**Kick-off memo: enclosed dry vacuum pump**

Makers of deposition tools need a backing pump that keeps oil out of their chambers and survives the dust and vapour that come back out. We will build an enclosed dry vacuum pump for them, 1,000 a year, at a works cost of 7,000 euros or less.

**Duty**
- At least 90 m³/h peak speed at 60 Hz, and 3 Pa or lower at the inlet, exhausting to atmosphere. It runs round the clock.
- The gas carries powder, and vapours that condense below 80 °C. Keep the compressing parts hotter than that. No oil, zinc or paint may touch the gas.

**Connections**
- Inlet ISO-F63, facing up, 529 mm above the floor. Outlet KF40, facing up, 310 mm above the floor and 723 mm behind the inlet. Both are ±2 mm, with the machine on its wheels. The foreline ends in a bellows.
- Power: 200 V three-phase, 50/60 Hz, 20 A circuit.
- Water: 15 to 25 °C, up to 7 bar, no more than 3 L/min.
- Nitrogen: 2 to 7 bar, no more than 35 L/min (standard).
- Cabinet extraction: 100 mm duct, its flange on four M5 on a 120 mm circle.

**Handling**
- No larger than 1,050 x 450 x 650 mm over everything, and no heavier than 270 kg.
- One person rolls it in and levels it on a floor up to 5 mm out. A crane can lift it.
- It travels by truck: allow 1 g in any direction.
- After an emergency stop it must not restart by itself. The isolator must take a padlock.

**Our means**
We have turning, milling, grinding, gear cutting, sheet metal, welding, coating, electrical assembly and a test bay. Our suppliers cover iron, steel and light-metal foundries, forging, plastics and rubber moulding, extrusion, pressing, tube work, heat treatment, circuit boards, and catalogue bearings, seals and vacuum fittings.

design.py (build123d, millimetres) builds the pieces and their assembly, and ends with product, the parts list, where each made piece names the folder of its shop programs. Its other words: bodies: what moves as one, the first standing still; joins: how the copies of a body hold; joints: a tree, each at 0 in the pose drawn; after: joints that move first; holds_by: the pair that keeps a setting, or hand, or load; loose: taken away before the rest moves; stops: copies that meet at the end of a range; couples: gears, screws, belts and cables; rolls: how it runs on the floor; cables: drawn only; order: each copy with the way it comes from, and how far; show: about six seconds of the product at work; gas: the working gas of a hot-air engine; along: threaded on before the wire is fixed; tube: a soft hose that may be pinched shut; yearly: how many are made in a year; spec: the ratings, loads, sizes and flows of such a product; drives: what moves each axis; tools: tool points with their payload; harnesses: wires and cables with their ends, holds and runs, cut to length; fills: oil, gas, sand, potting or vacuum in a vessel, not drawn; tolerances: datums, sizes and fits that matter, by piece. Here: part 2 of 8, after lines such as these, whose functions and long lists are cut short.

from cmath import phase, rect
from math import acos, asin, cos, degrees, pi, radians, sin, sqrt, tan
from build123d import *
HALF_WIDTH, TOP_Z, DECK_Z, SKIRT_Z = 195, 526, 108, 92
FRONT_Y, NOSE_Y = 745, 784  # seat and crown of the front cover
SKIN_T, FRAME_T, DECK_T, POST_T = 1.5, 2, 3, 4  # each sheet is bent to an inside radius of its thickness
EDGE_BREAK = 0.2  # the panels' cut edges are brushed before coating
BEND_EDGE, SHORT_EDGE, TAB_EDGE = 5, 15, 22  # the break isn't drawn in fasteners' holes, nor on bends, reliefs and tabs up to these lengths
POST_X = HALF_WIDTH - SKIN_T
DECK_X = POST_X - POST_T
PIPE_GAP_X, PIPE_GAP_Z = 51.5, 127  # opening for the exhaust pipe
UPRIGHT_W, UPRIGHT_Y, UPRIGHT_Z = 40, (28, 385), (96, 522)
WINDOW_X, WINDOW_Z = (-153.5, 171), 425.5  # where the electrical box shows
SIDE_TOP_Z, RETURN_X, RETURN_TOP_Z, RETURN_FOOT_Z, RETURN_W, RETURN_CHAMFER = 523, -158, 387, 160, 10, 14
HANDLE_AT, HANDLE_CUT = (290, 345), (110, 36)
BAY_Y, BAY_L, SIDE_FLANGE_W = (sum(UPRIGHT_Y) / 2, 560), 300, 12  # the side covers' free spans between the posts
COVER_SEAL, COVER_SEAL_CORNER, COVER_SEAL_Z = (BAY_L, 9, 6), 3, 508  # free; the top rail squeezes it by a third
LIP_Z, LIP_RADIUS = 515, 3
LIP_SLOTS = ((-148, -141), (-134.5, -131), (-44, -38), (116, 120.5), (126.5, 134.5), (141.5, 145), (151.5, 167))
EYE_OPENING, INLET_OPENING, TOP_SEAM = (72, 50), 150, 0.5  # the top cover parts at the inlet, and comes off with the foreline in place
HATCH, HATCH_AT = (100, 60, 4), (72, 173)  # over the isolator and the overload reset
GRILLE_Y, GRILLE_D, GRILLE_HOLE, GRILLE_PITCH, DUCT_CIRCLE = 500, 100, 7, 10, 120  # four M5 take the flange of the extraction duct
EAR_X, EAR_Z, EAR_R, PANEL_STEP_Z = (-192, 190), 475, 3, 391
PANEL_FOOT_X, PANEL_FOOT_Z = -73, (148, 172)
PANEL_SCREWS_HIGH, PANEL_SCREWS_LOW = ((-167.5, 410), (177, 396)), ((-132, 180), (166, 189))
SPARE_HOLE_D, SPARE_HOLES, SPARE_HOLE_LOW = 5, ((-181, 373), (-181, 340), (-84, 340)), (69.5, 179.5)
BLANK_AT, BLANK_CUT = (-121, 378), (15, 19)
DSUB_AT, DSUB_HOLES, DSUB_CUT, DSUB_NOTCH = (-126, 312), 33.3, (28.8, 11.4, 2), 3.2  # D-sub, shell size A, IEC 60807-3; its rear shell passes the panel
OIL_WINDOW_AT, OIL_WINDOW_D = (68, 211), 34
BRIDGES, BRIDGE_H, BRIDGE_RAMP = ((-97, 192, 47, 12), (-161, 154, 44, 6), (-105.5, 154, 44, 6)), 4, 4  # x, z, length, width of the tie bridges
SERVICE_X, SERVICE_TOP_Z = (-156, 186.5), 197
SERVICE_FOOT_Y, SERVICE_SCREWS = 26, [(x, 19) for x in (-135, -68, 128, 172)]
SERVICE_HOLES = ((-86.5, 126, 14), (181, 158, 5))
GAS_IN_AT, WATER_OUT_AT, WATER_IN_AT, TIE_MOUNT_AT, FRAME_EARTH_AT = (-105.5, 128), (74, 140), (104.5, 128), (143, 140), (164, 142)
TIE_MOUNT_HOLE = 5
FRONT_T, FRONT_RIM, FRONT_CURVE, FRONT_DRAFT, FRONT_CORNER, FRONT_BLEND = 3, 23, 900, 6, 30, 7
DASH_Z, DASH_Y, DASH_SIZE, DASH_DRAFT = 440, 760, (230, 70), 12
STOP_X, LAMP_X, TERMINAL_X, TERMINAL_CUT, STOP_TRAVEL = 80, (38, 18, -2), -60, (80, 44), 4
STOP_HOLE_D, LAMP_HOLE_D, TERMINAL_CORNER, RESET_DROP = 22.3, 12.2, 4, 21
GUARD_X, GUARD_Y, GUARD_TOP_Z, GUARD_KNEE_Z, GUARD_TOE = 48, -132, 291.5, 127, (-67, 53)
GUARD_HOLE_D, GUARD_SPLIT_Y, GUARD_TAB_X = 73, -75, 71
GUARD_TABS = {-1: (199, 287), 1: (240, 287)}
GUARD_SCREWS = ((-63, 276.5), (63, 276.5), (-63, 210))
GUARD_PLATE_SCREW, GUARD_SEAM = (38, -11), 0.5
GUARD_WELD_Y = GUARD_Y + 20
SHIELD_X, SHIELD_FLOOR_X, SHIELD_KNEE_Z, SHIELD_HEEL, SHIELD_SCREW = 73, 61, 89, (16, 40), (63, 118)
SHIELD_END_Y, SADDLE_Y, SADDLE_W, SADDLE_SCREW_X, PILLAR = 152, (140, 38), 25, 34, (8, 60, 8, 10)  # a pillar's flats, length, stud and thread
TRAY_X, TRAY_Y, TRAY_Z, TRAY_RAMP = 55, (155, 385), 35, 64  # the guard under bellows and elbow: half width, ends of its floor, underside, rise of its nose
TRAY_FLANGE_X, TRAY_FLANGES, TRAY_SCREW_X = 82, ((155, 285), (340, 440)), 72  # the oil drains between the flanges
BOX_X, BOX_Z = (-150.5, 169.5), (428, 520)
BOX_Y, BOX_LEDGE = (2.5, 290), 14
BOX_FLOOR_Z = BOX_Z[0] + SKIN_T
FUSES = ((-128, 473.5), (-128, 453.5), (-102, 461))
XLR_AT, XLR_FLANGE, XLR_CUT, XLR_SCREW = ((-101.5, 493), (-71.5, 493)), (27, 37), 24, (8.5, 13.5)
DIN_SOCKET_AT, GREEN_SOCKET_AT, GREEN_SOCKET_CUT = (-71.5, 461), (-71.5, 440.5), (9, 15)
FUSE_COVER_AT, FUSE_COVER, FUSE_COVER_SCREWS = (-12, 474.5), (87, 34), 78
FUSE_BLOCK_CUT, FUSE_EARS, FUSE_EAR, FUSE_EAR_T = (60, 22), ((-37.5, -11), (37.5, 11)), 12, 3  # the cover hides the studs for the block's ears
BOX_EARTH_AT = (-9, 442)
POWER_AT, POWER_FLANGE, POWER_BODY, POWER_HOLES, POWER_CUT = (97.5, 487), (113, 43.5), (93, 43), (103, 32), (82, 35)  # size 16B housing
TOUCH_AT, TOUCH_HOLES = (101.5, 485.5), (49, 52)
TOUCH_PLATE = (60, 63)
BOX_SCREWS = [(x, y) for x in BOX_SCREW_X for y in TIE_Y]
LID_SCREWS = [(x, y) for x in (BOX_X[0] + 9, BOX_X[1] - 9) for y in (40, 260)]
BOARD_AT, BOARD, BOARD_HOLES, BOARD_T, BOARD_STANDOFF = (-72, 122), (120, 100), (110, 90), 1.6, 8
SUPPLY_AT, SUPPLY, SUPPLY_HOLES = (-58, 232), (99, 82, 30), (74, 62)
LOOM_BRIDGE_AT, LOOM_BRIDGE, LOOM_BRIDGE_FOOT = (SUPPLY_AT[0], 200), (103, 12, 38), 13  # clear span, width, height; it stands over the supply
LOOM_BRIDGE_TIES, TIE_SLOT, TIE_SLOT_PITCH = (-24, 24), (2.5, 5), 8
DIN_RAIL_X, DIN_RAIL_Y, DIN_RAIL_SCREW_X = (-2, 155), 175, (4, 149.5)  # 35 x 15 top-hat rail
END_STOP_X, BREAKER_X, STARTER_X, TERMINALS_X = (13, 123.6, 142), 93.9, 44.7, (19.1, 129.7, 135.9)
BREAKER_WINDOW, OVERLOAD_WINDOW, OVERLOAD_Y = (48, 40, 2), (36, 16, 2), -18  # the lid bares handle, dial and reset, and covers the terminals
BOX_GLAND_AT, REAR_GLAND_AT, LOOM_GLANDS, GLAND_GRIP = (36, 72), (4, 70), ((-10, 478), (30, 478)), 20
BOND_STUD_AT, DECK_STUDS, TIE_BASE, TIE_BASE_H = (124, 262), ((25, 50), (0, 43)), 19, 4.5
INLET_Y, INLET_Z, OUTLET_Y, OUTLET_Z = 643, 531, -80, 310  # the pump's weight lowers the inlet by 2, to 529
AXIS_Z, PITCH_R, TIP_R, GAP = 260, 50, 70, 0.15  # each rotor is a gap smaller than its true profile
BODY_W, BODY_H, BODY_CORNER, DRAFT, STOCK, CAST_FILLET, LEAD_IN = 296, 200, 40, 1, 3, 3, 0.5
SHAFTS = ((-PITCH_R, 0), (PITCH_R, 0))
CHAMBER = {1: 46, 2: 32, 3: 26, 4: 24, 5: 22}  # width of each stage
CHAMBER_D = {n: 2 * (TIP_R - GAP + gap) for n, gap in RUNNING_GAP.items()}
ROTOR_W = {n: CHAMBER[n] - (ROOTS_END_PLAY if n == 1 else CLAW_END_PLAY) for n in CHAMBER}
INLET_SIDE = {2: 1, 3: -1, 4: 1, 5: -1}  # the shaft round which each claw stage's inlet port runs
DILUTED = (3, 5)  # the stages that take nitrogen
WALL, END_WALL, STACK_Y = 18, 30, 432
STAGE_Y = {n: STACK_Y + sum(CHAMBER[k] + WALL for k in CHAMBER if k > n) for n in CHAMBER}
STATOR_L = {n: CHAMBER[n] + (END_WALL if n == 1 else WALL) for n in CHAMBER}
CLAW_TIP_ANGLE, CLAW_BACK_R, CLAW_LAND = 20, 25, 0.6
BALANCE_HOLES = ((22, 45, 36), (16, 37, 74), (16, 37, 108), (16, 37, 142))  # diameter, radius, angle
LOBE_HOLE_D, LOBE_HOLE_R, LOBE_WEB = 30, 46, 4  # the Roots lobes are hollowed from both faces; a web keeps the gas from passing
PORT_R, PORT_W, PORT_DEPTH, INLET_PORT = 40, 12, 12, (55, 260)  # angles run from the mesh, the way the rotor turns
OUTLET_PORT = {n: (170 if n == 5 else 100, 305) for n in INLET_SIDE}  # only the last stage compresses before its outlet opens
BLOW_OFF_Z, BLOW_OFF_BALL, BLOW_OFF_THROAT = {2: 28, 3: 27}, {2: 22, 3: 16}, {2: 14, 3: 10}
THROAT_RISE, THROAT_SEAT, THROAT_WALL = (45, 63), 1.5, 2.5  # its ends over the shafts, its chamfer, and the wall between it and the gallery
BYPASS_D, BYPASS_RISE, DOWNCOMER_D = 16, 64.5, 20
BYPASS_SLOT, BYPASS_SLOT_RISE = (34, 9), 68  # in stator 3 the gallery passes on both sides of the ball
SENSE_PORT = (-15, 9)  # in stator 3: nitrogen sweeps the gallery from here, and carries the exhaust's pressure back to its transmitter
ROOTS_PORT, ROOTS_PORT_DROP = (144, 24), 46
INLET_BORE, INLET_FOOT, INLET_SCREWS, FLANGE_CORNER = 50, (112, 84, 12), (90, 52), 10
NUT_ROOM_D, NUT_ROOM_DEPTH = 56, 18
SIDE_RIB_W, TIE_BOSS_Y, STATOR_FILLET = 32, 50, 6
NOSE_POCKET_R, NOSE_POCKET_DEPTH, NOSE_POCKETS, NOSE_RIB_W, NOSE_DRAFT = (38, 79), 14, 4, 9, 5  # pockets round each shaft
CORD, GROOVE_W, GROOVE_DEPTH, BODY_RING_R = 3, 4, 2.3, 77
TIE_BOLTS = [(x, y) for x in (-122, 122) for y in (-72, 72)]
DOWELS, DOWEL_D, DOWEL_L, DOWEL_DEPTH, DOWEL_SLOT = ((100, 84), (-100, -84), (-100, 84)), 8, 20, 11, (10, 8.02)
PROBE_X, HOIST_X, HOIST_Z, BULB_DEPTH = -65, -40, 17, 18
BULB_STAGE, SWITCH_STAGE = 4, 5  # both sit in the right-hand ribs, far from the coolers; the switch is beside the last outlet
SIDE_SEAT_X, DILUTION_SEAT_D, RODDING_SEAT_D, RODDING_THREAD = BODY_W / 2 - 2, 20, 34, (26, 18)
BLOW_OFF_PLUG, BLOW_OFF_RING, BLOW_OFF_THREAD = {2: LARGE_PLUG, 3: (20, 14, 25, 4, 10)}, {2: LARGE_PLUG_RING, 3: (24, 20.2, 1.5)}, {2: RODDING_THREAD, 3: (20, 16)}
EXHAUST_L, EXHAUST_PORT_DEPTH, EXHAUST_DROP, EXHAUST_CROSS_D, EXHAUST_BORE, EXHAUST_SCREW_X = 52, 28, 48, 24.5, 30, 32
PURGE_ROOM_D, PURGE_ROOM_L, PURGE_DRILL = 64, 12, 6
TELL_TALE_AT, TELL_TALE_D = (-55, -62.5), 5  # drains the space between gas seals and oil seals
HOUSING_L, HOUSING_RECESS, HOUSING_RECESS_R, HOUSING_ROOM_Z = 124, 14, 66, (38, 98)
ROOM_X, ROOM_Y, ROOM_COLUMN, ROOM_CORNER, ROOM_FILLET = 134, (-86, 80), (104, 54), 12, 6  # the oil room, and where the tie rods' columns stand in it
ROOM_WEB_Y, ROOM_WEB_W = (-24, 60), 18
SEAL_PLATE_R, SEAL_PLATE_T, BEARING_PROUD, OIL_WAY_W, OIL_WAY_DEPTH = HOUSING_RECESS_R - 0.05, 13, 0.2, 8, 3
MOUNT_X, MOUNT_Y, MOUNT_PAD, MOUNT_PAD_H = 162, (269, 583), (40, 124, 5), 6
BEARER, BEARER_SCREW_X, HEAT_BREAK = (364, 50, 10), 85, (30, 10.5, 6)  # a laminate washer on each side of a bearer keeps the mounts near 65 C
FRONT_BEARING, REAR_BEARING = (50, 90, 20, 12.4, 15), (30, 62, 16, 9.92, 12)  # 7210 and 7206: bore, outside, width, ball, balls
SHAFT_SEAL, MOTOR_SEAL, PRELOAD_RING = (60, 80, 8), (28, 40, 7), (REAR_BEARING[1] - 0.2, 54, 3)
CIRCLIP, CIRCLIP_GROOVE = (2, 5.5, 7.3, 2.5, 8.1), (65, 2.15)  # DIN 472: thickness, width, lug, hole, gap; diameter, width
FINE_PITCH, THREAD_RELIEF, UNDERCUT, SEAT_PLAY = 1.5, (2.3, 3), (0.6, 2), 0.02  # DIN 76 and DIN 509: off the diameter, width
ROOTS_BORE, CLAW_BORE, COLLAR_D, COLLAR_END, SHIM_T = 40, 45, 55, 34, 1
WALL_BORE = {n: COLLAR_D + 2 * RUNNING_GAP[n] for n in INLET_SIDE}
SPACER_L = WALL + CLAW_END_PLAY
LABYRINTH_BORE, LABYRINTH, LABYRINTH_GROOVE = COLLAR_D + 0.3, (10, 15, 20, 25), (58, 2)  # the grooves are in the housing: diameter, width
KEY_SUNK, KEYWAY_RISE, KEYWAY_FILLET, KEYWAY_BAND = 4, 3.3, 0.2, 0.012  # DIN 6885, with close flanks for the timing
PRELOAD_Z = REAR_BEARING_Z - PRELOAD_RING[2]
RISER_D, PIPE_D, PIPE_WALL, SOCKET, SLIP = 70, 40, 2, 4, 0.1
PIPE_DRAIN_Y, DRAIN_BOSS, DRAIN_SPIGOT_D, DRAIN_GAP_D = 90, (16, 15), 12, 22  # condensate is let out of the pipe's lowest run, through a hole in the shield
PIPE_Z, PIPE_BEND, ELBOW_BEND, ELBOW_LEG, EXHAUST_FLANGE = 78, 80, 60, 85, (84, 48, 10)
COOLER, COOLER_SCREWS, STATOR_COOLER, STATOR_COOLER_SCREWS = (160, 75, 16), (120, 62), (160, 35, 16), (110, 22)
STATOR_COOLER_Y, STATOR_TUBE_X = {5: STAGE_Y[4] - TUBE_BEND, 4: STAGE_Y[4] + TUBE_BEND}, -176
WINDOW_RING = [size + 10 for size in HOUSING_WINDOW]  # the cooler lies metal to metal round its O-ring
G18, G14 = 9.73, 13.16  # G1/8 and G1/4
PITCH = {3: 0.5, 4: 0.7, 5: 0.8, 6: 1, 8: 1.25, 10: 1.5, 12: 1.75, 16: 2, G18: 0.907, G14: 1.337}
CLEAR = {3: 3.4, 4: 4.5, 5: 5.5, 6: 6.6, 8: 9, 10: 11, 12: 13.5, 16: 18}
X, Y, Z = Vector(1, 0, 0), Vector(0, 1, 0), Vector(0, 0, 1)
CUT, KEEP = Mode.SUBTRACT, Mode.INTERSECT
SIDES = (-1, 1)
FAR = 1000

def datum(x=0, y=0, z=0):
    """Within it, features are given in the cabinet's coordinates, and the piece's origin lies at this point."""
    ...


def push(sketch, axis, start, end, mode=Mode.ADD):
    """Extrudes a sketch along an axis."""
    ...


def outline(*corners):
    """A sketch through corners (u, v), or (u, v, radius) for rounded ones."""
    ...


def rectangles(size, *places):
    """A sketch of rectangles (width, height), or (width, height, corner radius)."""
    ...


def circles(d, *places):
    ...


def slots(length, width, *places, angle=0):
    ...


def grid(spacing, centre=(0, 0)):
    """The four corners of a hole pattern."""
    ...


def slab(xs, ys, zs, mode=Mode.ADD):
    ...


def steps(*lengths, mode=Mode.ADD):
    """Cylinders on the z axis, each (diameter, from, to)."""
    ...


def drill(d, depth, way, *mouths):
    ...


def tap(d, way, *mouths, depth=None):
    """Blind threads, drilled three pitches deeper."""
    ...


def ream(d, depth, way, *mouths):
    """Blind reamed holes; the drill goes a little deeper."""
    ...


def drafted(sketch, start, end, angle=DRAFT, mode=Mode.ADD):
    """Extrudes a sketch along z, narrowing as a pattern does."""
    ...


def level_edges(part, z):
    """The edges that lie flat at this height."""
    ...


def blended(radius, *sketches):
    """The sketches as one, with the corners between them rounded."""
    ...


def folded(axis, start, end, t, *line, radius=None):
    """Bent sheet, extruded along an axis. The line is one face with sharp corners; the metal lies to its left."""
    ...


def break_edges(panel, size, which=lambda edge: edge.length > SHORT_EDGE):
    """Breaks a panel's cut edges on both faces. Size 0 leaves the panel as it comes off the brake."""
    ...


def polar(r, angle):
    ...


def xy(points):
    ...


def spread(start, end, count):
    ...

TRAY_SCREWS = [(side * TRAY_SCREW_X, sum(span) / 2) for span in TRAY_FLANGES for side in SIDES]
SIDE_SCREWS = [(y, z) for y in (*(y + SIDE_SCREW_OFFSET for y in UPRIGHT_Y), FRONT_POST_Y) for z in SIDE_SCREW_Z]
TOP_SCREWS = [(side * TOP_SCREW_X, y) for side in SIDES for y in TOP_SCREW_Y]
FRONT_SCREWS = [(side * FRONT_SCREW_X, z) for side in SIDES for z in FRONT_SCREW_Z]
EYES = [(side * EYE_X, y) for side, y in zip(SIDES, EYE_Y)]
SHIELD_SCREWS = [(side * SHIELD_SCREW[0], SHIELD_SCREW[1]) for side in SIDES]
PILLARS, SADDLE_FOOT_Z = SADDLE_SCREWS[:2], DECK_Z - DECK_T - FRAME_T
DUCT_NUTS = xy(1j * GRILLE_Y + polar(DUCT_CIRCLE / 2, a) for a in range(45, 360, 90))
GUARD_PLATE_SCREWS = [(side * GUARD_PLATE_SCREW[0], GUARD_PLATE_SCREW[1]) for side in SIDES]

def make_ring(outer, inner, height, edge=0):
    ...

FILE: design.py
# Covers and guards

def side_cover(side, edge):
    x, inner, bend = side * HALF_WIDTH, side * POST_X, 2 * SKIN_T
    with BuildPart() as cover, datum(x, 0, DECK_Z):
        slab((inner, x), (0 if side > 0 else SKIN_T + bend, FRONT_Y), (DECK_Z, SIDE_TOP_Z))
        if side < 0:  # a return tucks behind the rear panel and closes the lower corner
            slab((inner, x), (0, FRONT_Y), (PANEL_STEP_Z + 0.5, SIDE_TOP_Z))
            folded("z", DECK_Z, RETURN_TOP_Z, SKIN_T, (x, UPRIGHT_W), (x, SKIN_T), (x + RETURN_W, SKIN_T))
            push(outline((x + bend, DECK_Z), (RETURN_X - RETURN_CHAMFER, DECK_Z), (RETURN_X, DECK_Z + RETURN_CHAMFER),
                         (RETURN_X, RETURN_FOOT_Z), (x + bend, RETURN_FOOT_Z)), "y", SKIN_T, 2 * SKIN_T)
        slab((inner, x), (BAY_Y[0] - BAY_L / 2 - bend, BAY_Y[1] + BAY_L / 2 + bend), (DECK_Z, DECK_Z + bend + 1), CUT)  # bend relief
        for y in BAY_Y:  # a flange stiffens each span and stands on the deck
            folded("y", y - BAY_L / 2, y + BAY_L / 2, SKIN_T, *[(x - side * SIDE_FLANGE_W, DECK_Z), (x, DECK_Z), (x, DECK_Z + SIDE_FLANGE_W)][::side])
        break_edges(cover, edge)
        push(circles(CLEAR[5], *SIDE_SCREWS), "x", inner, x, CUT)
        push(rectangles((*HANDLE_CUT, 4), HANDLE_AT), "x", inner, x, CUT)  # left square for the handle's latches
    return cover.part


def make_side_cover_left(edge=EDGE_BREAK):
    return side_cover(-1, edge)


def make_side_cover_right(edge=EDGE_BREAK):
    return side_cover(1, edge)


def make_cover_seal():
    """Closes the extracted cabinet between a side cover and its top rail, and keeps the cover from drumming."""
    with BuildPart() as seal:
        with BuildSketch():
            RectangleRounded(*COVER_SEAL[:2], COVER_SEAL_CORNER)
        extrude(amount=COVER_SEAL[2])
    return seal.part


def top_sheet(start, end):
    slab((-DECK_X - SKIN_T, DECK_X + SKIN_T), (start, end), (TOP_Z - SKIN_T, TOP_Z))
    push(circles(INLET_OPENING, (0, INLET_Y)), "z", TOP_Z - SKIN_T, TOP_Z, CUT)


def make_top_cover(edge=EDGE_BREAK):
    bend, rows = LIP_RADIUS + SKIN_T, range(-6, 7)
    grille = [((i + j % 2 / 2) * GRILLE_PITCH, j * GRILLE_PITCH * sqrt(3) / 2) for i in rows for j in rows]
    with BuildPart() as lip, datum(z=TOP_Z):
        folded("x", WINDOW_X[0] + 1, WINDOW_X[1] - 0.5, SKIN_T, (UPRIGHT_W, TOP_Z), (0, TOP_Z), (0, LIP_Z), radius=LIP_RADIUS)
        for span in LIP_SLOTS:  # along the bend
            centre = complex(bend, TOP_Z - bend)
            push(outline(*xy([centre, centre + polar(2 * bend, 140), centre + polar(2 * bend, 175)])), "x", *span, CUT)
        break_edges(lip, edge, lambda cut: True)
    with BuildPart() as cover:
        with datum(z=TOP_Z):
            top_sheet(bend, INLET_Y - TOP_SEAM / 2)
            for holes in (rectangles(HATCH, HATCH_AT), slots(*EYE_OPENING, *EYES, angle=90),
                          circles(GRILLE_HOLE, *[(x, GRILLE_Y + y) for x, y in grille if 2 * abs(complex(x, y)) + GRILLE_HOLE <= GRILLE_D])):
                push(holes, "z", TOP_Z - SKIN_T, TOP_Z, CUT)
            break_edges(cover, edge, lambda cut: True)
            push(circles(CLEAR[5], *TOP_SCREWS) + circles(CLINCH[5][1], *DUCT_NUTS), "z", TOP_Z - SKIN_T, TOP_Z, CUT)
        add(lip.part)
    return cover.part


def make_front_top_cover(edge=EDGE_BREAK):
    with BuildPart() as cover, datum(0, INLET_Y, TOP_Z):
        top_sheet(INLET_Y + TOP_SEAM / 2, FRONT_Y)
        break_edges(cover, edge)
        push(circles(CLEAR[5], *TOP_SCREWS), "z", TOP_Z - SKIN_T, TOP_Z, CUT)
    return cover.part


PANEL_OUTLINE = [(-HALF_WIDTH, PANEL_FOOT_Z[0]), (PANEL_FOOT_X, PANEL_FOOT_Z[0]), (PANEL_FOOT_X, PANEL_FOOT_Z[1]), (EAR_X[1], PANEL_FOOT_Z[1]), (EAR_X[1], EAR_Z, EAR_R),
                 (WINDOW_X[1], EAR_Z, EAR_R), (WINDOW_X[1], WINDOW_Z), (WINDOW_X[0], WINDOW_Z), (WINDOW_X[0], EAR_Z, EAR_R), (EAR_X[0], EAR_Z, EAR_R),
                 (EAR_X[0], PANEL_STEP_Z), (-HALF_WIDTH, PANEL_STEP_Z)]
DSUB_SCREWS = [(DSUB_AT[0] + side * DSUB_HOLES / 2, DSUB_AT[1]) for side in SIDES]


def make_rear_panel(edge=EDGE_BREAK):
    with BuildPart() as panel, datum(z=PANEL_FOOT_Z[1]):
        push(outline(*PANEL_OUTLINE), "y", 0, SKIN_T)
        push(circles(SPARE_HOLE_D, *SPARE_HOLES, SPARE_HOLE_LOW) + circles(OIL_WINDOW_D, OIL_WINDOW_AT), "y", 0, SKIN_T, CUT)
        for x, z, length, width in BRIDGES:
            a, b = x - length / 2, x + length / 2
            push(rectangles((length, width), (x, z)), "y", 0, SKIN_T, CUT)
            crest = [(a, 0), (a + BRIDGE_RAMP, -BRIDGE_H), (b - BRIDGE_RAMP, -BRIDGE_H), (b, 0)]
            push(outline(*crest, *[(u, v + SKIN_T) for u, v in crest[::-1]]), "z", z - width / 2, z + width / 2)
        break_edges(panel, edge, lambda cut: cut.length > BEND_EDGE)
        for holes in (circles(CLEAR[5], *PANEL_SCREWS_HIGH, *PANEL_SCREWS_LOW), circles(CLINCH[5][1], *GUARD_SCREWS), rectangles(BLANK_CUT, BLANK_AT),
                      rectangles(DSUB_CUT, DSUB_AT), slots(DSUB_HOLES + DSUB_NOTCH, DSUB_NOTCH, DSUB_AT)):
            push(holes, "y", 0, SKIN_T, CUT)
    return panel.part


def make_service_plate(edge=EDGE_BREAK):
    with BuildPart() as plate, datum(z=DECK_Z):
        folded("x", *SERVICE_X, FRAME_T, (SKIN_T, SERVICE_TOP_Z), (SKIN_T, DECK_Z), (SERVICE_FOOT_Y, DECK_Z))
        slab((-PIPE_GAP_X, PIPE_GAP_X), (0, FAR), (0, PIPE_GAP_Z), CUT)
        for holes in (circles(OIL_WINDOW_D + 4, OIL_WINDOW_AT), *[circles(d, (x, z)) for x, z, d in SERVICE_HOLES]):
            push(holes, "y", 0, SKIN_T + FRAME_T, CUT)
        break_edges(plate, edge)
        for holes in (circles(CLINCH[5][1], *PANEL_SCREWS_LOW, *SHIELD_SCREWS), circles(TIE_MOUNT_HOLE, TIE_MOUNT_AT), circles(6, FRAME_EARTH_AT, SPARE_HOLE_LOW), circles(12.2, GAS_IN_AT),
                      circles(20.2, WATER_IN_AT, WATER_OUT_AT)):
            push(holes, "y", 0, SKIN_T + FRAME_T, CUT)
        push(circles(CLEAR[5], *SERVICE_SCREWS), "z", DECK_Z, DECK_Z + FRAME_T, CUT)
    return plate.part


FRONT_MIDDLE_Z = (TOP_Z + SKIRT_Z) / 2
FRONT_OUTLINE, FRONT_DASH = (2 * HALF_WIDTH, TOP_Z - SKIRT_Z, 4), DASH_Z - FRONT_MIDDLE_Z
FRONT_HOLES = [(x, z - FRONT_MIDDLE_Z) for x, z in FRONT_SCREWS]
LAMP_HOLES = [*((-x, FRONT_DASH) for x in LAMP_X), (-LAMP_X[1], FRONT_DASH - RESET_DROP)]  # the last takes the reset button


def front_form(inset, narrower=0):
    """The front cover's outer face, or with an inset the tool that it is drawn over; z points forward."""
    (width, height, _), crown, rim, dash = FRONT_OUTLINE, NOSE_Y - FRONT_Y, FRONT_T - inset, DASH_Y - FRONT_Y - inset
    with BuildPart() as form:
        with BuildSketch():
            RectangleRounded(width - 2 * (FRONT_RIM + inset), height - 2 * (FRONT_RIM + inset), FRONT_CORNER - inset)
        extrude(amount=crown + 5, taper=FRONT_DRAFT)
        push(circles(2 * (FRONT_CURVE - inset), (0, crown - FRONT_CURVE)), "y", -FAR, FAR, KEEP)
        with BuildSketch(Plane.XY.offset(dash)):  # the sunk dashboard
            with Locations((0, FRONT_DASH)):
                RectangleRounded(*(size + 2 * (inset - narrower) for size in DASH_SIZE), FRONT_CORNER / 2 + inset - narrower)
        extrude(amount=crown, taper=-DASH_DRAFT, mode=CUT)
        fillet(form.faces().sort_by(Axis.Z)[-1].edges(), FRONT_BLEND - inset)
        push(rectangles((width + 2 * FRONT_RIM, height + 2 * FRONT_RIM)), "z", -FRONT_RIM, rim)
        fillet(level_edges(form, rim).filter_by(lambda edge: edge.length < width), 2.5 * FRONT_T + inset / 2)  # the sheet stays thickest here
        fillet(level_edges(form, dash), FRONT_T + inset)
    return form.part


def make_front_cover():
    with BuildPart() as cover:
        add(front_form(0))
        add(front_form(FRONT_T), mode=CUT)
        push(rectangles(FRONT_OUTLINE), "z", 0, FAR, KEEP)
        for holes in (circles(CLEAR[6], *FRONT_HOLES), circles(STOP_HOLE_D, (-STOP_X, FRONT_DASH)), circles(LAMP_HOLE_D, *LAMP_HOLES),
                      rectangles((*TERMINAL_CUT, TERMINAL_CORNER), (-TERMINAL_X, FRONT_DASH))):
            push(holes, "z", 0, FAR, CUT)
    return cover.part


def guard_weldment():
    bend, (toe_y, toe_z), ledge = 2 * SKIN_T, GUARD_TOE, GUARD_TOP_Z - SKIN_T
    wall_top, floor_x, knee = ledge - bend, GUARD_X - SKIN_T - GUARD_SEAM, complex(GUARD_Y, GUARD_KNEE_Z)
    slope = complex(*GUARD_TOE) - knee
    with BuildPart() as guard, datum(z=GUARD_TOP_Z):
        folded("x", bend - GUARD_X, GUARD_X - bend, SKIN_T, (GUARD_SPLIT_Y - GUARD_SEAM, GUARD_TOP_Z), (GUARD_Y, GUARD_TOP_Z), (GUARD_Y, GUARD_KNEE_Z), GUARD_TOE)
        folded("x", -floor_x, floor_x, SKIN_T, *xy([knee + bend * slope / abs(slope)]), GUARD_TOE)  # past its bend, the sloped floor widens to the cheeks
        slab((-GUARD_X, GUARD_X), (GUARD_Y + bend, GUARD_SPLIT_Y - GUARD_SEAM), (ledge, GUARD_TOP_Z))
        folded("z", GUARD_KNEE_Z + SKIN_T, wall_top, SKIN_T, (-GUARD_X, -bend), (-GUARD_X, GUARD_Y), (GUARD_X, GUARD_Y), (GUARD_X, -bend))
        for side in SIDES:
            x = side * GUARD_X
            push(outline((GUARD_Y + bend, GUARD_KNEE_Z - bend), (toe_y, toe_z), (-bend, toe_z), (-bend, wall_top), (GUARD_SPLIT_Y, wall_top),
                         (GUARD_SPLIT_Y, ledge - GUARD_SEAM), (GUARD_Y + bend, ledge - GUARD_SEAM)), "x", x - side * SKIN_T, x)
            folded("z", *GUARD_TABS[side], SKIN_T, *[(x, GUARD_SPLIT_Y), (x, -SKIN_T), (side * GUARD_TAB_X, -SKIN_T)][::side])
            folded("y", -bend - 18, -bend - 1, SKIN_T, *[(x, GUARD_KNEE_Z), (x, ledge), (x - side * 17, ledge)][::side])  # ledge for the guard plate
            slab((x - side * SKIN_T, x), (GUARD_SPLIT_Y, -bend - 20), (wall_top, ledge - GUARD_SEAM))
        push(circles(GUARD_HOLE_D, (0, OUTLET_Y)), "z", ledge, GUARD_TOP_Z, CUT)
        push(circles(CLINCH[4][1], *GUARD_PLATE_SCREWS), "z", wall_top, ledge, CUT)
        push(circles(CLEAR[6], *GUARD_SCREWS), "y", -SKIN_T, 0, CUT)
    return guard.part


def guard_half(mode, edge):
    """The guard is too deep to fold in one: its right cheek is butt-welded on and ground flush."""
    with BuildPart() as cheek:
        slab((GUARD_X - SKIN_T - GUARD_SEAM / 4, FAR), (GUARD_WELD_Y, FAR), (-FAR, -SKIN_T - GUARD_SEAM / 2))
        slab((0, FAR), (GUARD_SPLIT_Y / 2, FAR), (-FAR, FAR))
    with BuildPart() as half:
        add(guard_weldment())
        add(cheek.part, mode=mode)
        break_edges(half, edge, lambda cut: cut.length > (BEND_EDGE if cut.center().Y < GUARD_SPLIT_Y else TAB_EDGE))
    return half.part


def make_outlet_guard(edge=EDGE_BREAK):
    return guard_half(CUT, edge)


def make_guard_cheek(edge=EDGE_BREAK):
    return guard_half(KEEP, edge)


def make_guard_plate():
    with BuildPart() as plate:
        slab((-GUARD_X, GUARD_X), (GUARD_SPLIT_Y + GUARD_SEAM, -GUARD_SEAM), (-SKIN_T, 0))
        push(circles(GUARD_HOLE_D, (0, OUTLET_Y)), "z", -SKIN_T, 0, CUT)
        push(circles(CLEAR[4], *GUARD_PLATE_SCREWS), "z", -SKIN_T, 0, CUT)
    return plate.part


def make_pipe_shield():
    face, floor = SKIN_T - FRAME_T, SHIELD_HEEL[1]
    half = [(SHIELD_FLOOR_X, floor), (SHIELD_FLOOR_X, floor + 4), (SHIELD_X, SHIELD_KNEE_Z - 2), (SHIELD_X, PIPE_GAP_Z, 2)]
    slope = complex(face, SHIELD_KNEE_Z) - complex(*SHIELD_HEEL)
    sill = complex(*SHIELD_HEEL) + slope * (GUARD_TOE[1] - floor) / slope.imag
    with BuildPart() as shield, datum(z=PIPE_GAP_Z):
        folded("x", -SHIELD_X, SHIELD_X, FRAME_T, (face, PIPE_GAP_Z), (face, SHIELD_KNEE_Z), SHIELD_HEEL, (SHIELD_END_Y, floor))
        push(outline(*half, *[(-x, *rest) for x, *rest in half[::-1]]), "y", -FAR, FAR, KEEP)
        push(outline(*xy([sill + 1j * slope, sill - 1j * slope]), (0, FAR)), "x", -PIPE_GAP_X, PIPE_GAP_X, CUT)
        push(circles(CLEAR[5], *SHIELD_SCREWS), "y", face, SKIN_T, CUT)
        push(circles(CLEAR[6], *PILLARS) + circles(DRAIN_GAP_D, (0, PIPE_DRAIN_Y)), "z", floor, floor + FRAME_T, CUT)
    return shield.part


def make_bellows_guard():
    """A skid under bellows, clamp and elbow. The cabinet's extraction draws air in at its open rear end, past them, and up through the deck."""
    (rear_y, knee_y), top, bend = TRAY_Y, DECK_Z - 2 * DECK_T, 2 * DECK_T
    nose, low = (knee_y + TRAY_RAMP, TRAY_Z + TRAY_RAMP), TRAY_Z + bend + DECK_T
    with BuildPart() as guard, datum(z=TRAY_Z):
        folded("y", rear_y, knee_y - bend, DECK_T, (-TRAY_X, low), (-TRAY_X, TRAY_Z), (TRAY_X, TRAY_Z), (TRAY_X, low))
        folded("x", bend - TRAY_X, TRAY_X - bend, DECK_T, (rear_y, TRAY_Z), (knee_y, TRAY_Z), nose)
        for side in SIDES:
            x = side * TRAY_X
            push(outline((rear_y, low), (knee_y + low - TRAY_Z, low), (TRAY_FLANGES[1][1], TRAY_Z + TRAY_FLANGES[1][1] - knee_y), (TRAY_FLANGES[1][1], top - bend),
                         (rear_y, top - bend)), "x", x - side * DECK_T, x)
            for span in TRAY_FLANGES:
                folded("y", *span, DECK_T, *[(x, top - bend), (x, top), (side * TRAY_FLANGE_X, top)][::side])
        push(circles(CLEAR[6], *TRAY_SCREWS), "z", top, FAR, CUT)
    return guard.part


def make_pipe_saddle():
    """Two are welded to the pipe, and take the loads on the outlet into the deck."""
    r, top, reach = PIPE_D / 2, DECK_Z - DECK_T - PIPE_Z, SADDLE_SCREW_X + 8
    with BuildPart() as saddle:
        folded("y", -SADDLE_W / 2, SADDLE_W / 2, FRAME_T, (reach, top), (r + 1, top), (r + 1, -r), (-r - 1, -r), (-r - 1, top), (-reach, top))
        push(circles(CLEAR[6], *[(x, 0) for x, _ in PILLARS]), "z", 0, top, CUT)
    return saddle.part


# Electrical box

XLR_SCREWS = [(x + side * XLR_SCREW[0], z - side * XLR_SCREW[1]) for x, z in XLR_AT for side in SIDES]
BOARD_SCREWS = [(k * BOARD_HOLES[0] / 2, side * BOARD_HOLES[1] / 2) for k in (-1, 0, 1) for side in SIDES]
BOARD_POSTS = [(BOARD_AT[0] + x, BOARD_AT[1] + y) for x, y in BOARD_SCREWS]
LOOM_BRIDGE_HOLES = [(side * (LOOM_BRIDGE[0] / 2 + LOOM_BRIDGE_FOOT - 4.5), 0) for side in SIDES]
LOOM_BRIDGE_SCREWS = [(LOOM_BRIDGE_AT[0] + x, LOOM_BRIDGE_AT[1]) for x, _ in LOOM_BRIDGE_HOLES]
DIN_RAIL_SCREWS = [(x, DIN_RAIL_Y) for x in DIN_RAIL_SCREW_X]
FUSE_STUDS = [(FUSE_COVER_AT[0] + x, FUSE_COVER_AT[1] + z) for x, z in FUSE_EARS]
FUSE_SCREWS = [(FUSE_COVER_AT[0] + side * FUSE_COVER_SCREWS / 2, FUSE_COVER_AT[1]) for side in SIDES]


def make_electrical_box():
    (left, right), (face, back), floor, top, bend = BOX_X, BOX_Y, BOX_Z[0], BOX_Z[1] - SKIN_T, 2 * SKIN_T
    with BuildPart() as box, datum(0, face, floor):
        folded("x", left + bend, right - bend, SKIN_T, (face, top), (face, floor), (back, floor), (back, top))
        folded("y", face + bend, back - bend, SKIN_T, (left + BOX_LEDGE, top), (left, top), (left, floor), (right, floor), (right, top), (right - BOX_LEDGE, top))
        for wall in ((face, face + SKIN_T), (back - SKIN_T, back)):  # the end walls cover the side walls' edges
            slab(BOX_X, wall, (floor + bend, top))
        for holes in (circles(12.2, *FUSES, DIN_SOCKET_AT), circles(XLR_CUT, *XLR_AT), circles(CLEAR[3], *XLR_SCREWS), circles(3, *FUSE_STUDS),
                      rectangles(GREEN_SOCKET_CUT, GREEN_SOCKET_AT),
                      rectangles(FUSE_BLOCK_CUT, FUSE_COVER_AT), circles(CLINCH[4][1], *FUSE_SCREWS, *grid(POWER_HOLES, POWER_AT)), circles(5, BOX_EARTH_AT),
                      rectangles((*POWER_CUT, 3), POWER_AT), circles(CLEAR[3], *grid(TOUCH_HOLES, TOUCH_AT))):
            push(holes, "y", face, face + SKIN_T, CUT)
        for holes in (circles(CLEAR[5], *BOX_SCREWS), circles(4.2, *BOARD_POSTS), circles(CLEAR[3], *grid(SUPPLY_HOLES, SUPPLY_AT)),
                      circles(CLINCH[4][1], *DIN_RAIL_SCREWS, *LOOM_BRIDGE_SCREWS), circles(20.2, BOX_GLAND_AT, REAR_GLAND_AT), circles(5, BOND_STUD_AT)):
            push(holes, "z", floor, BOX_FLOOR_Z, CUT)
        push(circles(20.2, *LOOM_GLANDS), "y", back - SKIN_T, back, CUT)
        push(circles(CLINCH[3][1], *LID_SCREWS), "z", top - SKIN_T, top, CUT)
    return box.part


def make_box_lid():
    with BuildPart() as lid, datum(y=BOX_Y[0]):
        slab(BOX_X, BOX_Y, (-SKIN_T, 0))
        push(circles(CLEAR[3], *LID_SCREWS), "z", -SKIN_T, 0, CUT)
        push(rectangles(BREAKER_WINDOW, (BREAKER_X, DIN_RAIL_Y)) + rectangles(OVERLOAD_WINDOW, (STARTER_X, DIN_RAIL_Y + OVERLOAD_Y)), "z", -SKIN_T, 0, CUT)
        push(slots(60, 4, *[(SUPPLY_AT[0] + 12 * k, SUPPLY_AT[1]) for k in range(-3, 4)], angle=90), "z", -SKIN_T, 0, CUT)  # vents over the supply
    return lid.part


def make_fuse_cover():
    with BuildPart() as cover:
        push(rectangles((*FUSE_COVER, 1)), "z", 0, FRAME_T)
        push(circles(CLEAR[4], *[(side * FUSE_COVER_SCREWS / 2, 0) for side in SIDES]), "z", 0, FRAME_T, CUT)
    return cover.part


def make_mains_wire_plate():
    with BuildPart() as plate:
        push(rectangles((*TOUCH_PLATE, 4)), "z", 0, SKIN_T)
        push(circles(CLEAR[3], *grid(TOUCH_HOLES)), "z", 0, SKIN_T, CUT)
        steps((20, 0, SKIN_T), mode=CUT)
    return plate.part


def make_loom_bridge():
    span, width, height = LOOM_BRIDGE
    half = [(span / 2, height - SKIN_T), (span / 2, 0), (span / 2 + LOOM_BRIDGE_FOOT, 0)]
    with BuildPart() as bridge:
        folded("y", -width / 2, width / 2, SKIN_T, *[(-x, z) for x, z in half[::-1]], *half)
        push(circles(CLEAR[4], *LOOM_BRIDGE_HOLES), "z", 0, SKIN_T, CUT)
        push(rectangles(TIE_SLOT, *[(x + side * TIE_SLOT_PITCH / 2, 0) for x in LOOM_BRIDGE_TIES for side in SIDES]), "z", height - SKIN_T, height, CUT)
    return bridge.part


def make_control_board():
    with BuildPart() as board:
        push(rectangles(BOARD), "z", 0, BOARD_T)
        push(circles(3.2, *BOARD_SCREWS), "z", 0, BOARD_T, CUT)
    return board.part


# Rotors

def mating_point(point, normal):
    """The point of the other rotor that passes this one at the running gap; normal is the angle of the outward normal."""
    angle = -normal - degrees(asin(max(-1, min(1, (point * polar(1, -normal)).imag / PITCH_R))))
    return ((point + polar(GAP, normal)) * polar(1, angle) - 2 * PITCH_R) * polar(1, angle + 180)


def lead_in(d, z, way, *places, size=LEAD_IN):
    """The chamfers at the mouths of bores along z; way is the sign of z into the bore."""
    add([Solid.make_cone(d / 2 + size, d / 2 - size, 2 * size, Plane((x, y, z), z_dir=Z * way)) for x, y in places or [(0, 0)]], mode=CUT)


def keyed_bore(d, start, end):
    steps((d, start, end), mode=CUT)
    lead_in(d, start, 1)
    lead_in(d, end, -1)
    slab((-PARALLEL_KEY_B / 2, PARALLEL_KEY_B / 2), (0, d / 2 + KEYWAY_RISE), (start, end), CUT)


LOBE_R = TIP_R - (TIP_R ** 2 - PITCH_R ** 2) / (2 * (TIP_R - PITCH_R * cos(pi / 6)))
LOBE_HOLES = xy(polar(LOBE_HOLE_R, a) for a in (0, 120, 240))


def roots_profile():
    """Three round lobes, which meet the pitch circle 30 degrees either side of their tips, and the roots that these generate."""
    centre = TIP_R - LOBE_R
    span = degrees(phase(polar(PITCH_R, 30) - centre))
    with BuildSketch() as sketch:
        with BuildLine():
            for angle in (0, 120, 240):
                ThreePointArc(*xy((centre + polar(LOBE_R - GAP, a)) * polar(1, angle) for a in (-span, 0, span)))
                Spline(*xy(mating_point(centre + polar(LOBE_R, a), a) * polar(1, angle + 60) for a in spread(span, -span, 25)))
        make_face()
    return sketch.sketch


def make_roots_rotor():
    half = ROTOR_W[1] / 2
    with BuildPart() as rotor:
        extrude(roots_profile(), half, both=True)
        for side in SIDES:
            push(circles(LOBE_HOLE_D, *LOBE_HOLES), "z", side * LOBE_WEB / 2, side * half, CUT)
        keyed_bore(ROOTS_BORE, -half, half)
    return rotor.part


def claw_hollow(angle):
    """The epitrochoid that the other claw's edge sweeps."""
    point = polar(2 * PITCH_R, -angle) - polar(TIP_R, -2 * angle)
    normal = polar(PITCH_R, -angle) - point
    return point - GAP * normal / abs(normal)


def claw_profile():
    tip = CLAW_TIP_ANGLE
    centre = polar(TIP_R - CLAW_BACK_R, tip)
    flat = tip + degrees(acos((PITCH_R - CLAW_BACK_R) / (TIP_R - CLAW_BACK_R)))  # the back runs straight onto the hub
    heel, shoulder = polar(PITCH_R, flat), centre + polar(CLAW_BACK_R, flat)
    hollow = [claw_hollow(a) for a in spread(0, degrees(acos(PITCH_R / TIP_R)) - CLAW_LAND, 20)]
    with BuildSketch() as sketch:
        with BuildLine():
            ThreePointArc(*xy(polar(TIP_R - GAP, a) for a in spread(CLAW_LAND, tip, 3)))
            ThreePointArc(*xy(centre + polar(CLAW_BACK_R - GAP, a) for a in spread(tip, flat, 3)))
            Line(*xy(point - polar(GAP, flat) for point in (shoulder, heel)))
            ThreePointArc(*xy(polar(PITCH_R - GAP, a) for a in (flat, 180, -flat)))
            Spline(*xy(mating_point(point, flat) for point in spread(heel, shoulder, 15)))
            Spline(*xy(mating_point(centre + polar(CLAW_BACK_R, a), a) for a in spread(flat, tip, 12)))
            ThreePointArc(*xy(polar(2 * PITCH_R - TIP_R - GAP, a) for a in spread(-tip, 0, 3)))
            Spline(*xy(hollow))
            Line(*xy([hollow[-1], polar(TIP_R - GAP, CLAW_LAND)]))
        make_face()
    return sketch.sketch


def claw_rotor(stage):
    half = ROTOR_W[stage] / 2
    with BuildPart() as rotor:
        extrude(claw_profile(), half, both=True)
        for d, r, angle in BALANCE_HOLES:
            push(circles(d, *xy([polar(r, angle)])), "z", -half, half, CUT)
        keyed_bore(CLAW_BORE, -half, half)
    return rotor.part


def make_claw_rotor_2():
    return claw_rotor(2)


def make_claw_rotor_3():
    return claw_rotor(3)


def make_claw_rotor_4():
    return claw_rotor(4)


def make_claw_rotor_5():
    return claw_rotor(5)


def make_rotor_spacer():
    with BuildPart() as spacer:
        add(make_ring(COLLAR_D, CLAW_BORE, SPACER_L))
        lead_in(CLAW_BORE, 0, 1)
        lead_in(CLAW_BORE, SPACER_L, -1)
    return spacer.part


# Stators and housings

def round_both_shafts(r):
    return slots(2 * (PITCH_R + r), 2 * r)


def body_outline():
    return rectangles((BODY_W, BODY_H + 2 * STOCK, BODY_CORNER))


def stator_outline():
    """Between the tie rods' bosses and a rib for the nitrogen ports, the wall follows the chamber."""
    return blended(STATOR_FILLET, round_both_shafts(TIP_R + WALL), body_outline() - rectangles((FAR, 2 * TIE_BOSS_Y)), rectangles((BODY_W, SIDE_RIB_W, CAST_FILLET + 1)))


def body_block(sketch, length):
    """The cast outline, drafted from its middle, with top and underside machined flat."""
    for end in (0, length):
        drafted(sketch, length / 2, end)
    slab((-FAR, FAR), (-BODY_H / 2, BODY_H / 2), (0, length), KEEP)


def body_groove():
    return round_both_shafts(BODY_RING_R + GROOVE_W / 2) - round_both_shafts(BODY_RING_R - GROOVE_W / 2)


def dowel_slots(*places):
    """Each points at the middle between the shafts."""
    with BuildSketch() as sketch:
        add([slots(*DOWEL_SLOT, place, angle=degrees(phase(complex(*place)))) for place in places])
    return sketch.sketch


def dowel_seats(face, way, places):
    ream(DOWEL_D, DOWEL_DEPTH, Z * way, *[(x, y, face) for x, y in places])


def dowel_sockets(length):
    """Three radial slots keep a hot section centred on a cooler one as it grows."""
    push(dowel_slots(*DOWELS), "z", length - DOWEL_DEPTH, length, CUT)


def through_holes(length):
    """For the tie rods, and reamed for the dowels of the front face."""
    push(circles(CLEAR[12], *TIE_BOLTS) + circles(DOWEL_D, *DOWELS), "z", 0, length, CUT)


def port(side, angles):
    """A kidney port round the shaft on that side."""
    with BuildSketch() as sketch:
        SlotArc(Edge.make_three_point_arc(*[(side * (PITCH_R - x), y) for x, y in xy(polar(PORT_R, a) for a in spread(*angles, 3))]), PORT_W)
    return sketch.sketch

def transfer_port(stage):
    """The outlet of the stage before this one."""
    return slots(*ROOTS_PORT, (0, -ROOTS_PORT_DROP)) if stage == 2 else port(INLET_SIDE[stage], OUTLET_PORT[stage - 1])


def stator_z(stage, y):
    return STAGE_Y[stage] + STATOR_L[stage] - y


def cooler_threads(stage):
    return [(6, grid(STATOR_COOLER_SCREWS, (0, stator_z(stage, y)))) for n, y in STATOR_COOLER_Y.items() if n == stage]


def top_threads(stage):
    """(size, places) in a stator's top: for the inlet, a hoisting eye, the probe and the coolers."""
    return cooler_threads(stage) + {1: [(8, grid(INLET_SCREWS, (0, stator_z(1, INLET_Y))))], 2: [(10, [(HOIST_X, STATOR_L[2] - HOIST_Z)])],
                                    3: [(8, [(PROBE_X, STATOR_L[3] / 2)])]}.get(stage, [])


def bottom_threads(stage):
    """(size, places) in its underside: for the coolers and the front bearer."""
    return cooler_threads(stage) + [(10, [(side * BEARER_SCREW_X, stator_z(2, MOUNT_Y[1])) for side in SIDES])] * (stage == 2)


def side_ports(stage):
    """(side, z, depth) of the G1/8 ports in a stator's ribs: nitrogen into the inlet port, and the pocket for the thermostatic valve's bulb."""
    return [(-1, PORT_DEPTH, SIDE_SEAT_X - PITCH_R - PORT_R - PORT_W / 4)] * (stage in DILUTED) + [(1, STATOR_L[stage] / 2, BULB_DEPTH)] * (stage == BULB_STAGE)


def top_ports(floor, *places):
    """G1/8 ports whose tap drills go on down to a passage."""
    mouths = [(x, BODY_H / 2, z) for x, z in places]
    tap(G18, -Y, *mouths)
    drill(round(G18 - PITCH[G18], 1), BODY_H / 2 - floor, -Y, *mouths)


def bypass(start, end):
    push(circles(BYPASS_D, (0, BYPASS_RISE)), "z", start, end, CUT)


def bypass_slot():
    return slots(*BYPASS_SLOT, (0, BYPASS_SLOT_RISE))


def bypass_stop(stage, side):
    """Where the gallery's bore ends, before (-1) or behind (1) a valve's throat."""
    return BLOW_OFF_Z[stage] + side * (BLOW_OFF_THROAT[stage] / 2 + THROAT_WALL) if stage in BLOW_OFF_Z else 0


def blow_off_seat(stage):
    """A throat from the chamber's upper cusp, which the stage before delivers into; a cone of 90 degrees, and the ball's room under a plug."""
    (low, floor), seat, mouth = THROAT_RISE, BLOW_OFF_THROAT[stage] / 2 + THROAT_SEAT, (0, BODY_H / 2, BLOW_OFF_Z[stage])
    drill(*BLOW_OFF_THREAD[stage], -Y, mouth)
    drill(BLOW_OFF_THREAD[stage][0] - FINE_PITCH, BODY_H / 2 - floor, -Y, mouth)
    drill(BLOW_OFF_THROAT[stage], BODY_H / 2 - low, -Y, mouth)
    add(Solid.make_cone(seat, 0, seat, Plane((0, floor, BLOW_OFF_Z[stage]), z_dir=-Y)), mode=CUT)


def cored_room(mouth, start, end, angle):
    with BuildPart() as room:
        drafted(mouth, start, end, angle)
        fillet(level_edges(room, end), CAST_FILLET)
    return room.part


def nose_pockets():
    """The end wall is cast with ribs that run out from the bosses over the rotor nuts."""
    (inner, outer), step = NOSE_POCKET_R, 180 / NOSE_POCKETS
    apex = NOSE_RIB_W / 2 / sin(radians(step / 2))
    between_ribs = outline((apex, 0), *xy(apex + polar(2 * outer, side * step / 2) for side in SIDES))
    pocket = cored_room(blended(STATOR_FILLET, between_ribs & circles(2 * outer) - circles(2 * inner)), -STOCK, NOSE_POCKET_DEPTH, NOSE_DRAFT)
    for side, shaft in zip(SIDES, SHAFTS):
        with Locations(shaft), PolarLocations(0, NOSE_POCKETS, step / 2 - 90 * side, 180):
            add(pocket, mode=CUT)


def stator(stage):
    """One chamber and the wall in front of it. The last stage's outlet and this stage's inlet are sunk from the wall's two faces until they meet."""
    length, top = STATOR_L[stage], BODY_H / 2
    wall = length - CHAMBER[stage]
    with BuildPart() as section:
        body_block(stator_outline(), length)
        push(circles(CHAMBER_D[stage], *SHAFTS), "z", wall, length, CUT)
        push(body_groove(), "z", length - GROOVE_DEPTH, length, CUT)
        dowel_sockets(length)
        for side, threads in zip(SIDES, (bottom_threads(stage), top_threads(stage))):
            for d, places in threads:
                tap(d, -side * Y, *[(x, side * top, z) for x, z in places])
        if stage == 1:
            push(circles(CLEAR[12], *TIE_BOLTS), "z", 0, length, CUT)
            drill(INLET_BORE, top - PORT_R, -Y, (0, top, stator_z(1, INLET_Y)))
            push(circles(NUT_ROOM_D, *SHAFTS), "z", wall - NUT_ROOM_DEPTH, wall, CUT)
            nose_pockets()
        else:
            through_holes(length)
            bypass(bypass_stop(stage, 1), length)
            push(circles(WALL_BORE[stage], *SHAFTS), "z", 0, wall, CUT)
            push(transfer_port(stage), "z", 0, PORT_DEPTH, CUT)
            push(port(INLET_SIDE[stage], INLET_PORT), "z", wall - PORT_DEPTH, wall, CUT)
        for side, z, depth in side_ports(stage):
            mouth = (side * SIDE_SEAT_X, 0, z)
            drill(DILUTION_SEAT_D, STOCK, side * X, mouth)
            tap(G18, -side * X, mouth)
            drill(PURGE_DRILL, depth, -side * X, mouth)
        if stage == SWITCH_STAGE:
            drill(SWITCH_SEAT_D, STOCK, X, (SIDE_SEAT_X, 0, length / 2))
            tap(4, -X, (SIDE_SEAT_X, 0, length / 2))
        if stage == 3:
            bypass(0, bypass_stop(stage, -1))
            push(bypass_slot(), "z", 0, length, CUT)
            top_ports(BYPASS_SLOT_RISE, SENSE_PORT)
        if stage in BLOW_OFF_Z:
            blow_off_seat(stage)
    return section.part


def make_stator_1():
    return stator(1)


def make_stator_2():
    return stator(2)


def make_stator_3():
    return stator(3)


def make_stator_4():
    return stator(4)


def make_stator_5():
    return stator(5)


GAS_SEAL_Z = EXHAUST_L - SHAFT_SEAL[2]
PURGE_Z = GAS_SEAL_Z - PURGE_ROOM_L / 2
SUMP_Z = sum(HOUSING_ROOM_Z) / 2
BEARING_FLOOR_Z = HOUSING_RECESS - BEARING_PROUD + FRONT_BEARING[2]
CIRCLIP_FLANK_Z = PRELOAD_Z - EXHAUST_L - CIRCLIP[0]  # the preload presses the circlip forward, onto this flank
CIRCLIP_Z = (CIRCLIP_FLANK_Z, CIRCLIP_FLANK_Z + CIRCLIP_GROOVE[1])
DOWNCOMER_TOP, TELL_TALE_DEPTH = BYPASS_RISE + BYPASS_D / 2 + 0.5, BODY_H / 2 + TELL_TALE_AT[1] + TELL_TALE_D


def make_exhaust_housing():
    top, middle = BODY_H / 2, EXHAUST_L / 2
    rodding = (SIDE_SEAT_X, -EXHAUST_DROP, middle)
    with BuildPart() as housing:
        body_block(body_outline(), EXHAUST_L)
        through_holes(EXHAUST_L)
        dowel_sockets(EXHAUST_L)
        for z in LABYRINTH:
            push(circles(LABYRINTH_GROOVE[0], *SHAFTS), "z", z, z + LABYRINTH_GROOVE[1], CUT)
        for d, start in ((LABYRINTH_BORE, 0), (PURGE_ROOM_D, GAS_SEAL_Z - PURGE_ROOM_L), (SHAFT_SEAL[1], GAS_SEAL_Z)):
            push(circles(d, *SHAFTS), "z", start, EXHAUST_L, CUT)
        lead_in(SHAFT_SEAL[1], EXHAUST_L, -1, *SHAFTS)
        # the last outlet port, a cross passage with a rodding plug, and the bore down to the pipe
        push(port(-INLET_SIDE[5], OUTLET_PORT[5]), "z", 0, EXHAUST_PORT_DEPTH, CUT)
        drill(RODDING_SEAT_D, STOCK, X, rodding)
        drill(*RODDING_THREAD, -X, rodding)
        drill(EXHAUST_CROSS_D, SIDE_SEAT_X, -X, rodding)
        drill(EXHAUST_BORE, top - EXHAUST_DROP + EXHAUST_BORE / 2, Y, (0, -top, middle))
        tap(8, Y, *[(side * EXHAUST_SCREW_X, -top, middle) for side in SIDES])
        # the blow-off gallery comes down between the shafts, and the gear case's vent joins it
        bypass(0, middle)
        drill(DOWNCOMER_D, top + DOWNCOMER_TOP, Y, (0, -top, middle))
        top_ports(BYPASS_RISE, (0, middle))
        # seal purges, and the seals' tell-tale with its plug
        top_ports(0, *[(x, PURGE_Z) for x, _ in SHAFTS])
        push(circles(TELL_TALE_D, TELL_TALE_AT), "z", PURGE_Z, EXHAUST_L, CUT)
        drill(PLUG_DRILL, TELL_TALE_DEPTH, Y, (TELL_TALE_AT[0], -top, PURGE_Z))
        drill(*PLUG_THREAD, Y, (TELL_TALE_AT[0], -top, PURGE_Z))
    return housing.part


def oil_room():
    """The cored room between the two bearing walls, which four columns and a web tie together."""
    (low, high), (x, y) = ROOM_Y, ROOM_COLUMN
    half = [(x, low), (x, -y), (ROOM_X, -y), (ROOM_X, y), (x, y), (x, high)]
    with BuildPart() as room:
        for wall in HOUSING_ROOM_Z:
            drafted(outline(*[(side * u, v, ROOM_CORNER) for side in SIDES for u, v in half[::side]]), SUMP_Z, wall)
            drafted(slots(ROOM_WEB_Y[1] - ROOM_WEB_Y[0], ROOM_WEB_W, (0, sum(ROOM_WEB_Y) / 2), angle=90), wall, SUMP_Z, mode=CUT)
        fillet(room.faces().filter_by(Axis.Z).edges(), ROOM_FILLET)
    return room.part


def window_groove():
    outer, inner = (slots(*(size + side * GROOVE_W for size in WINDOW_RING), (0, SUMP_Z)) for side in (1, -1))
    return outer - inner
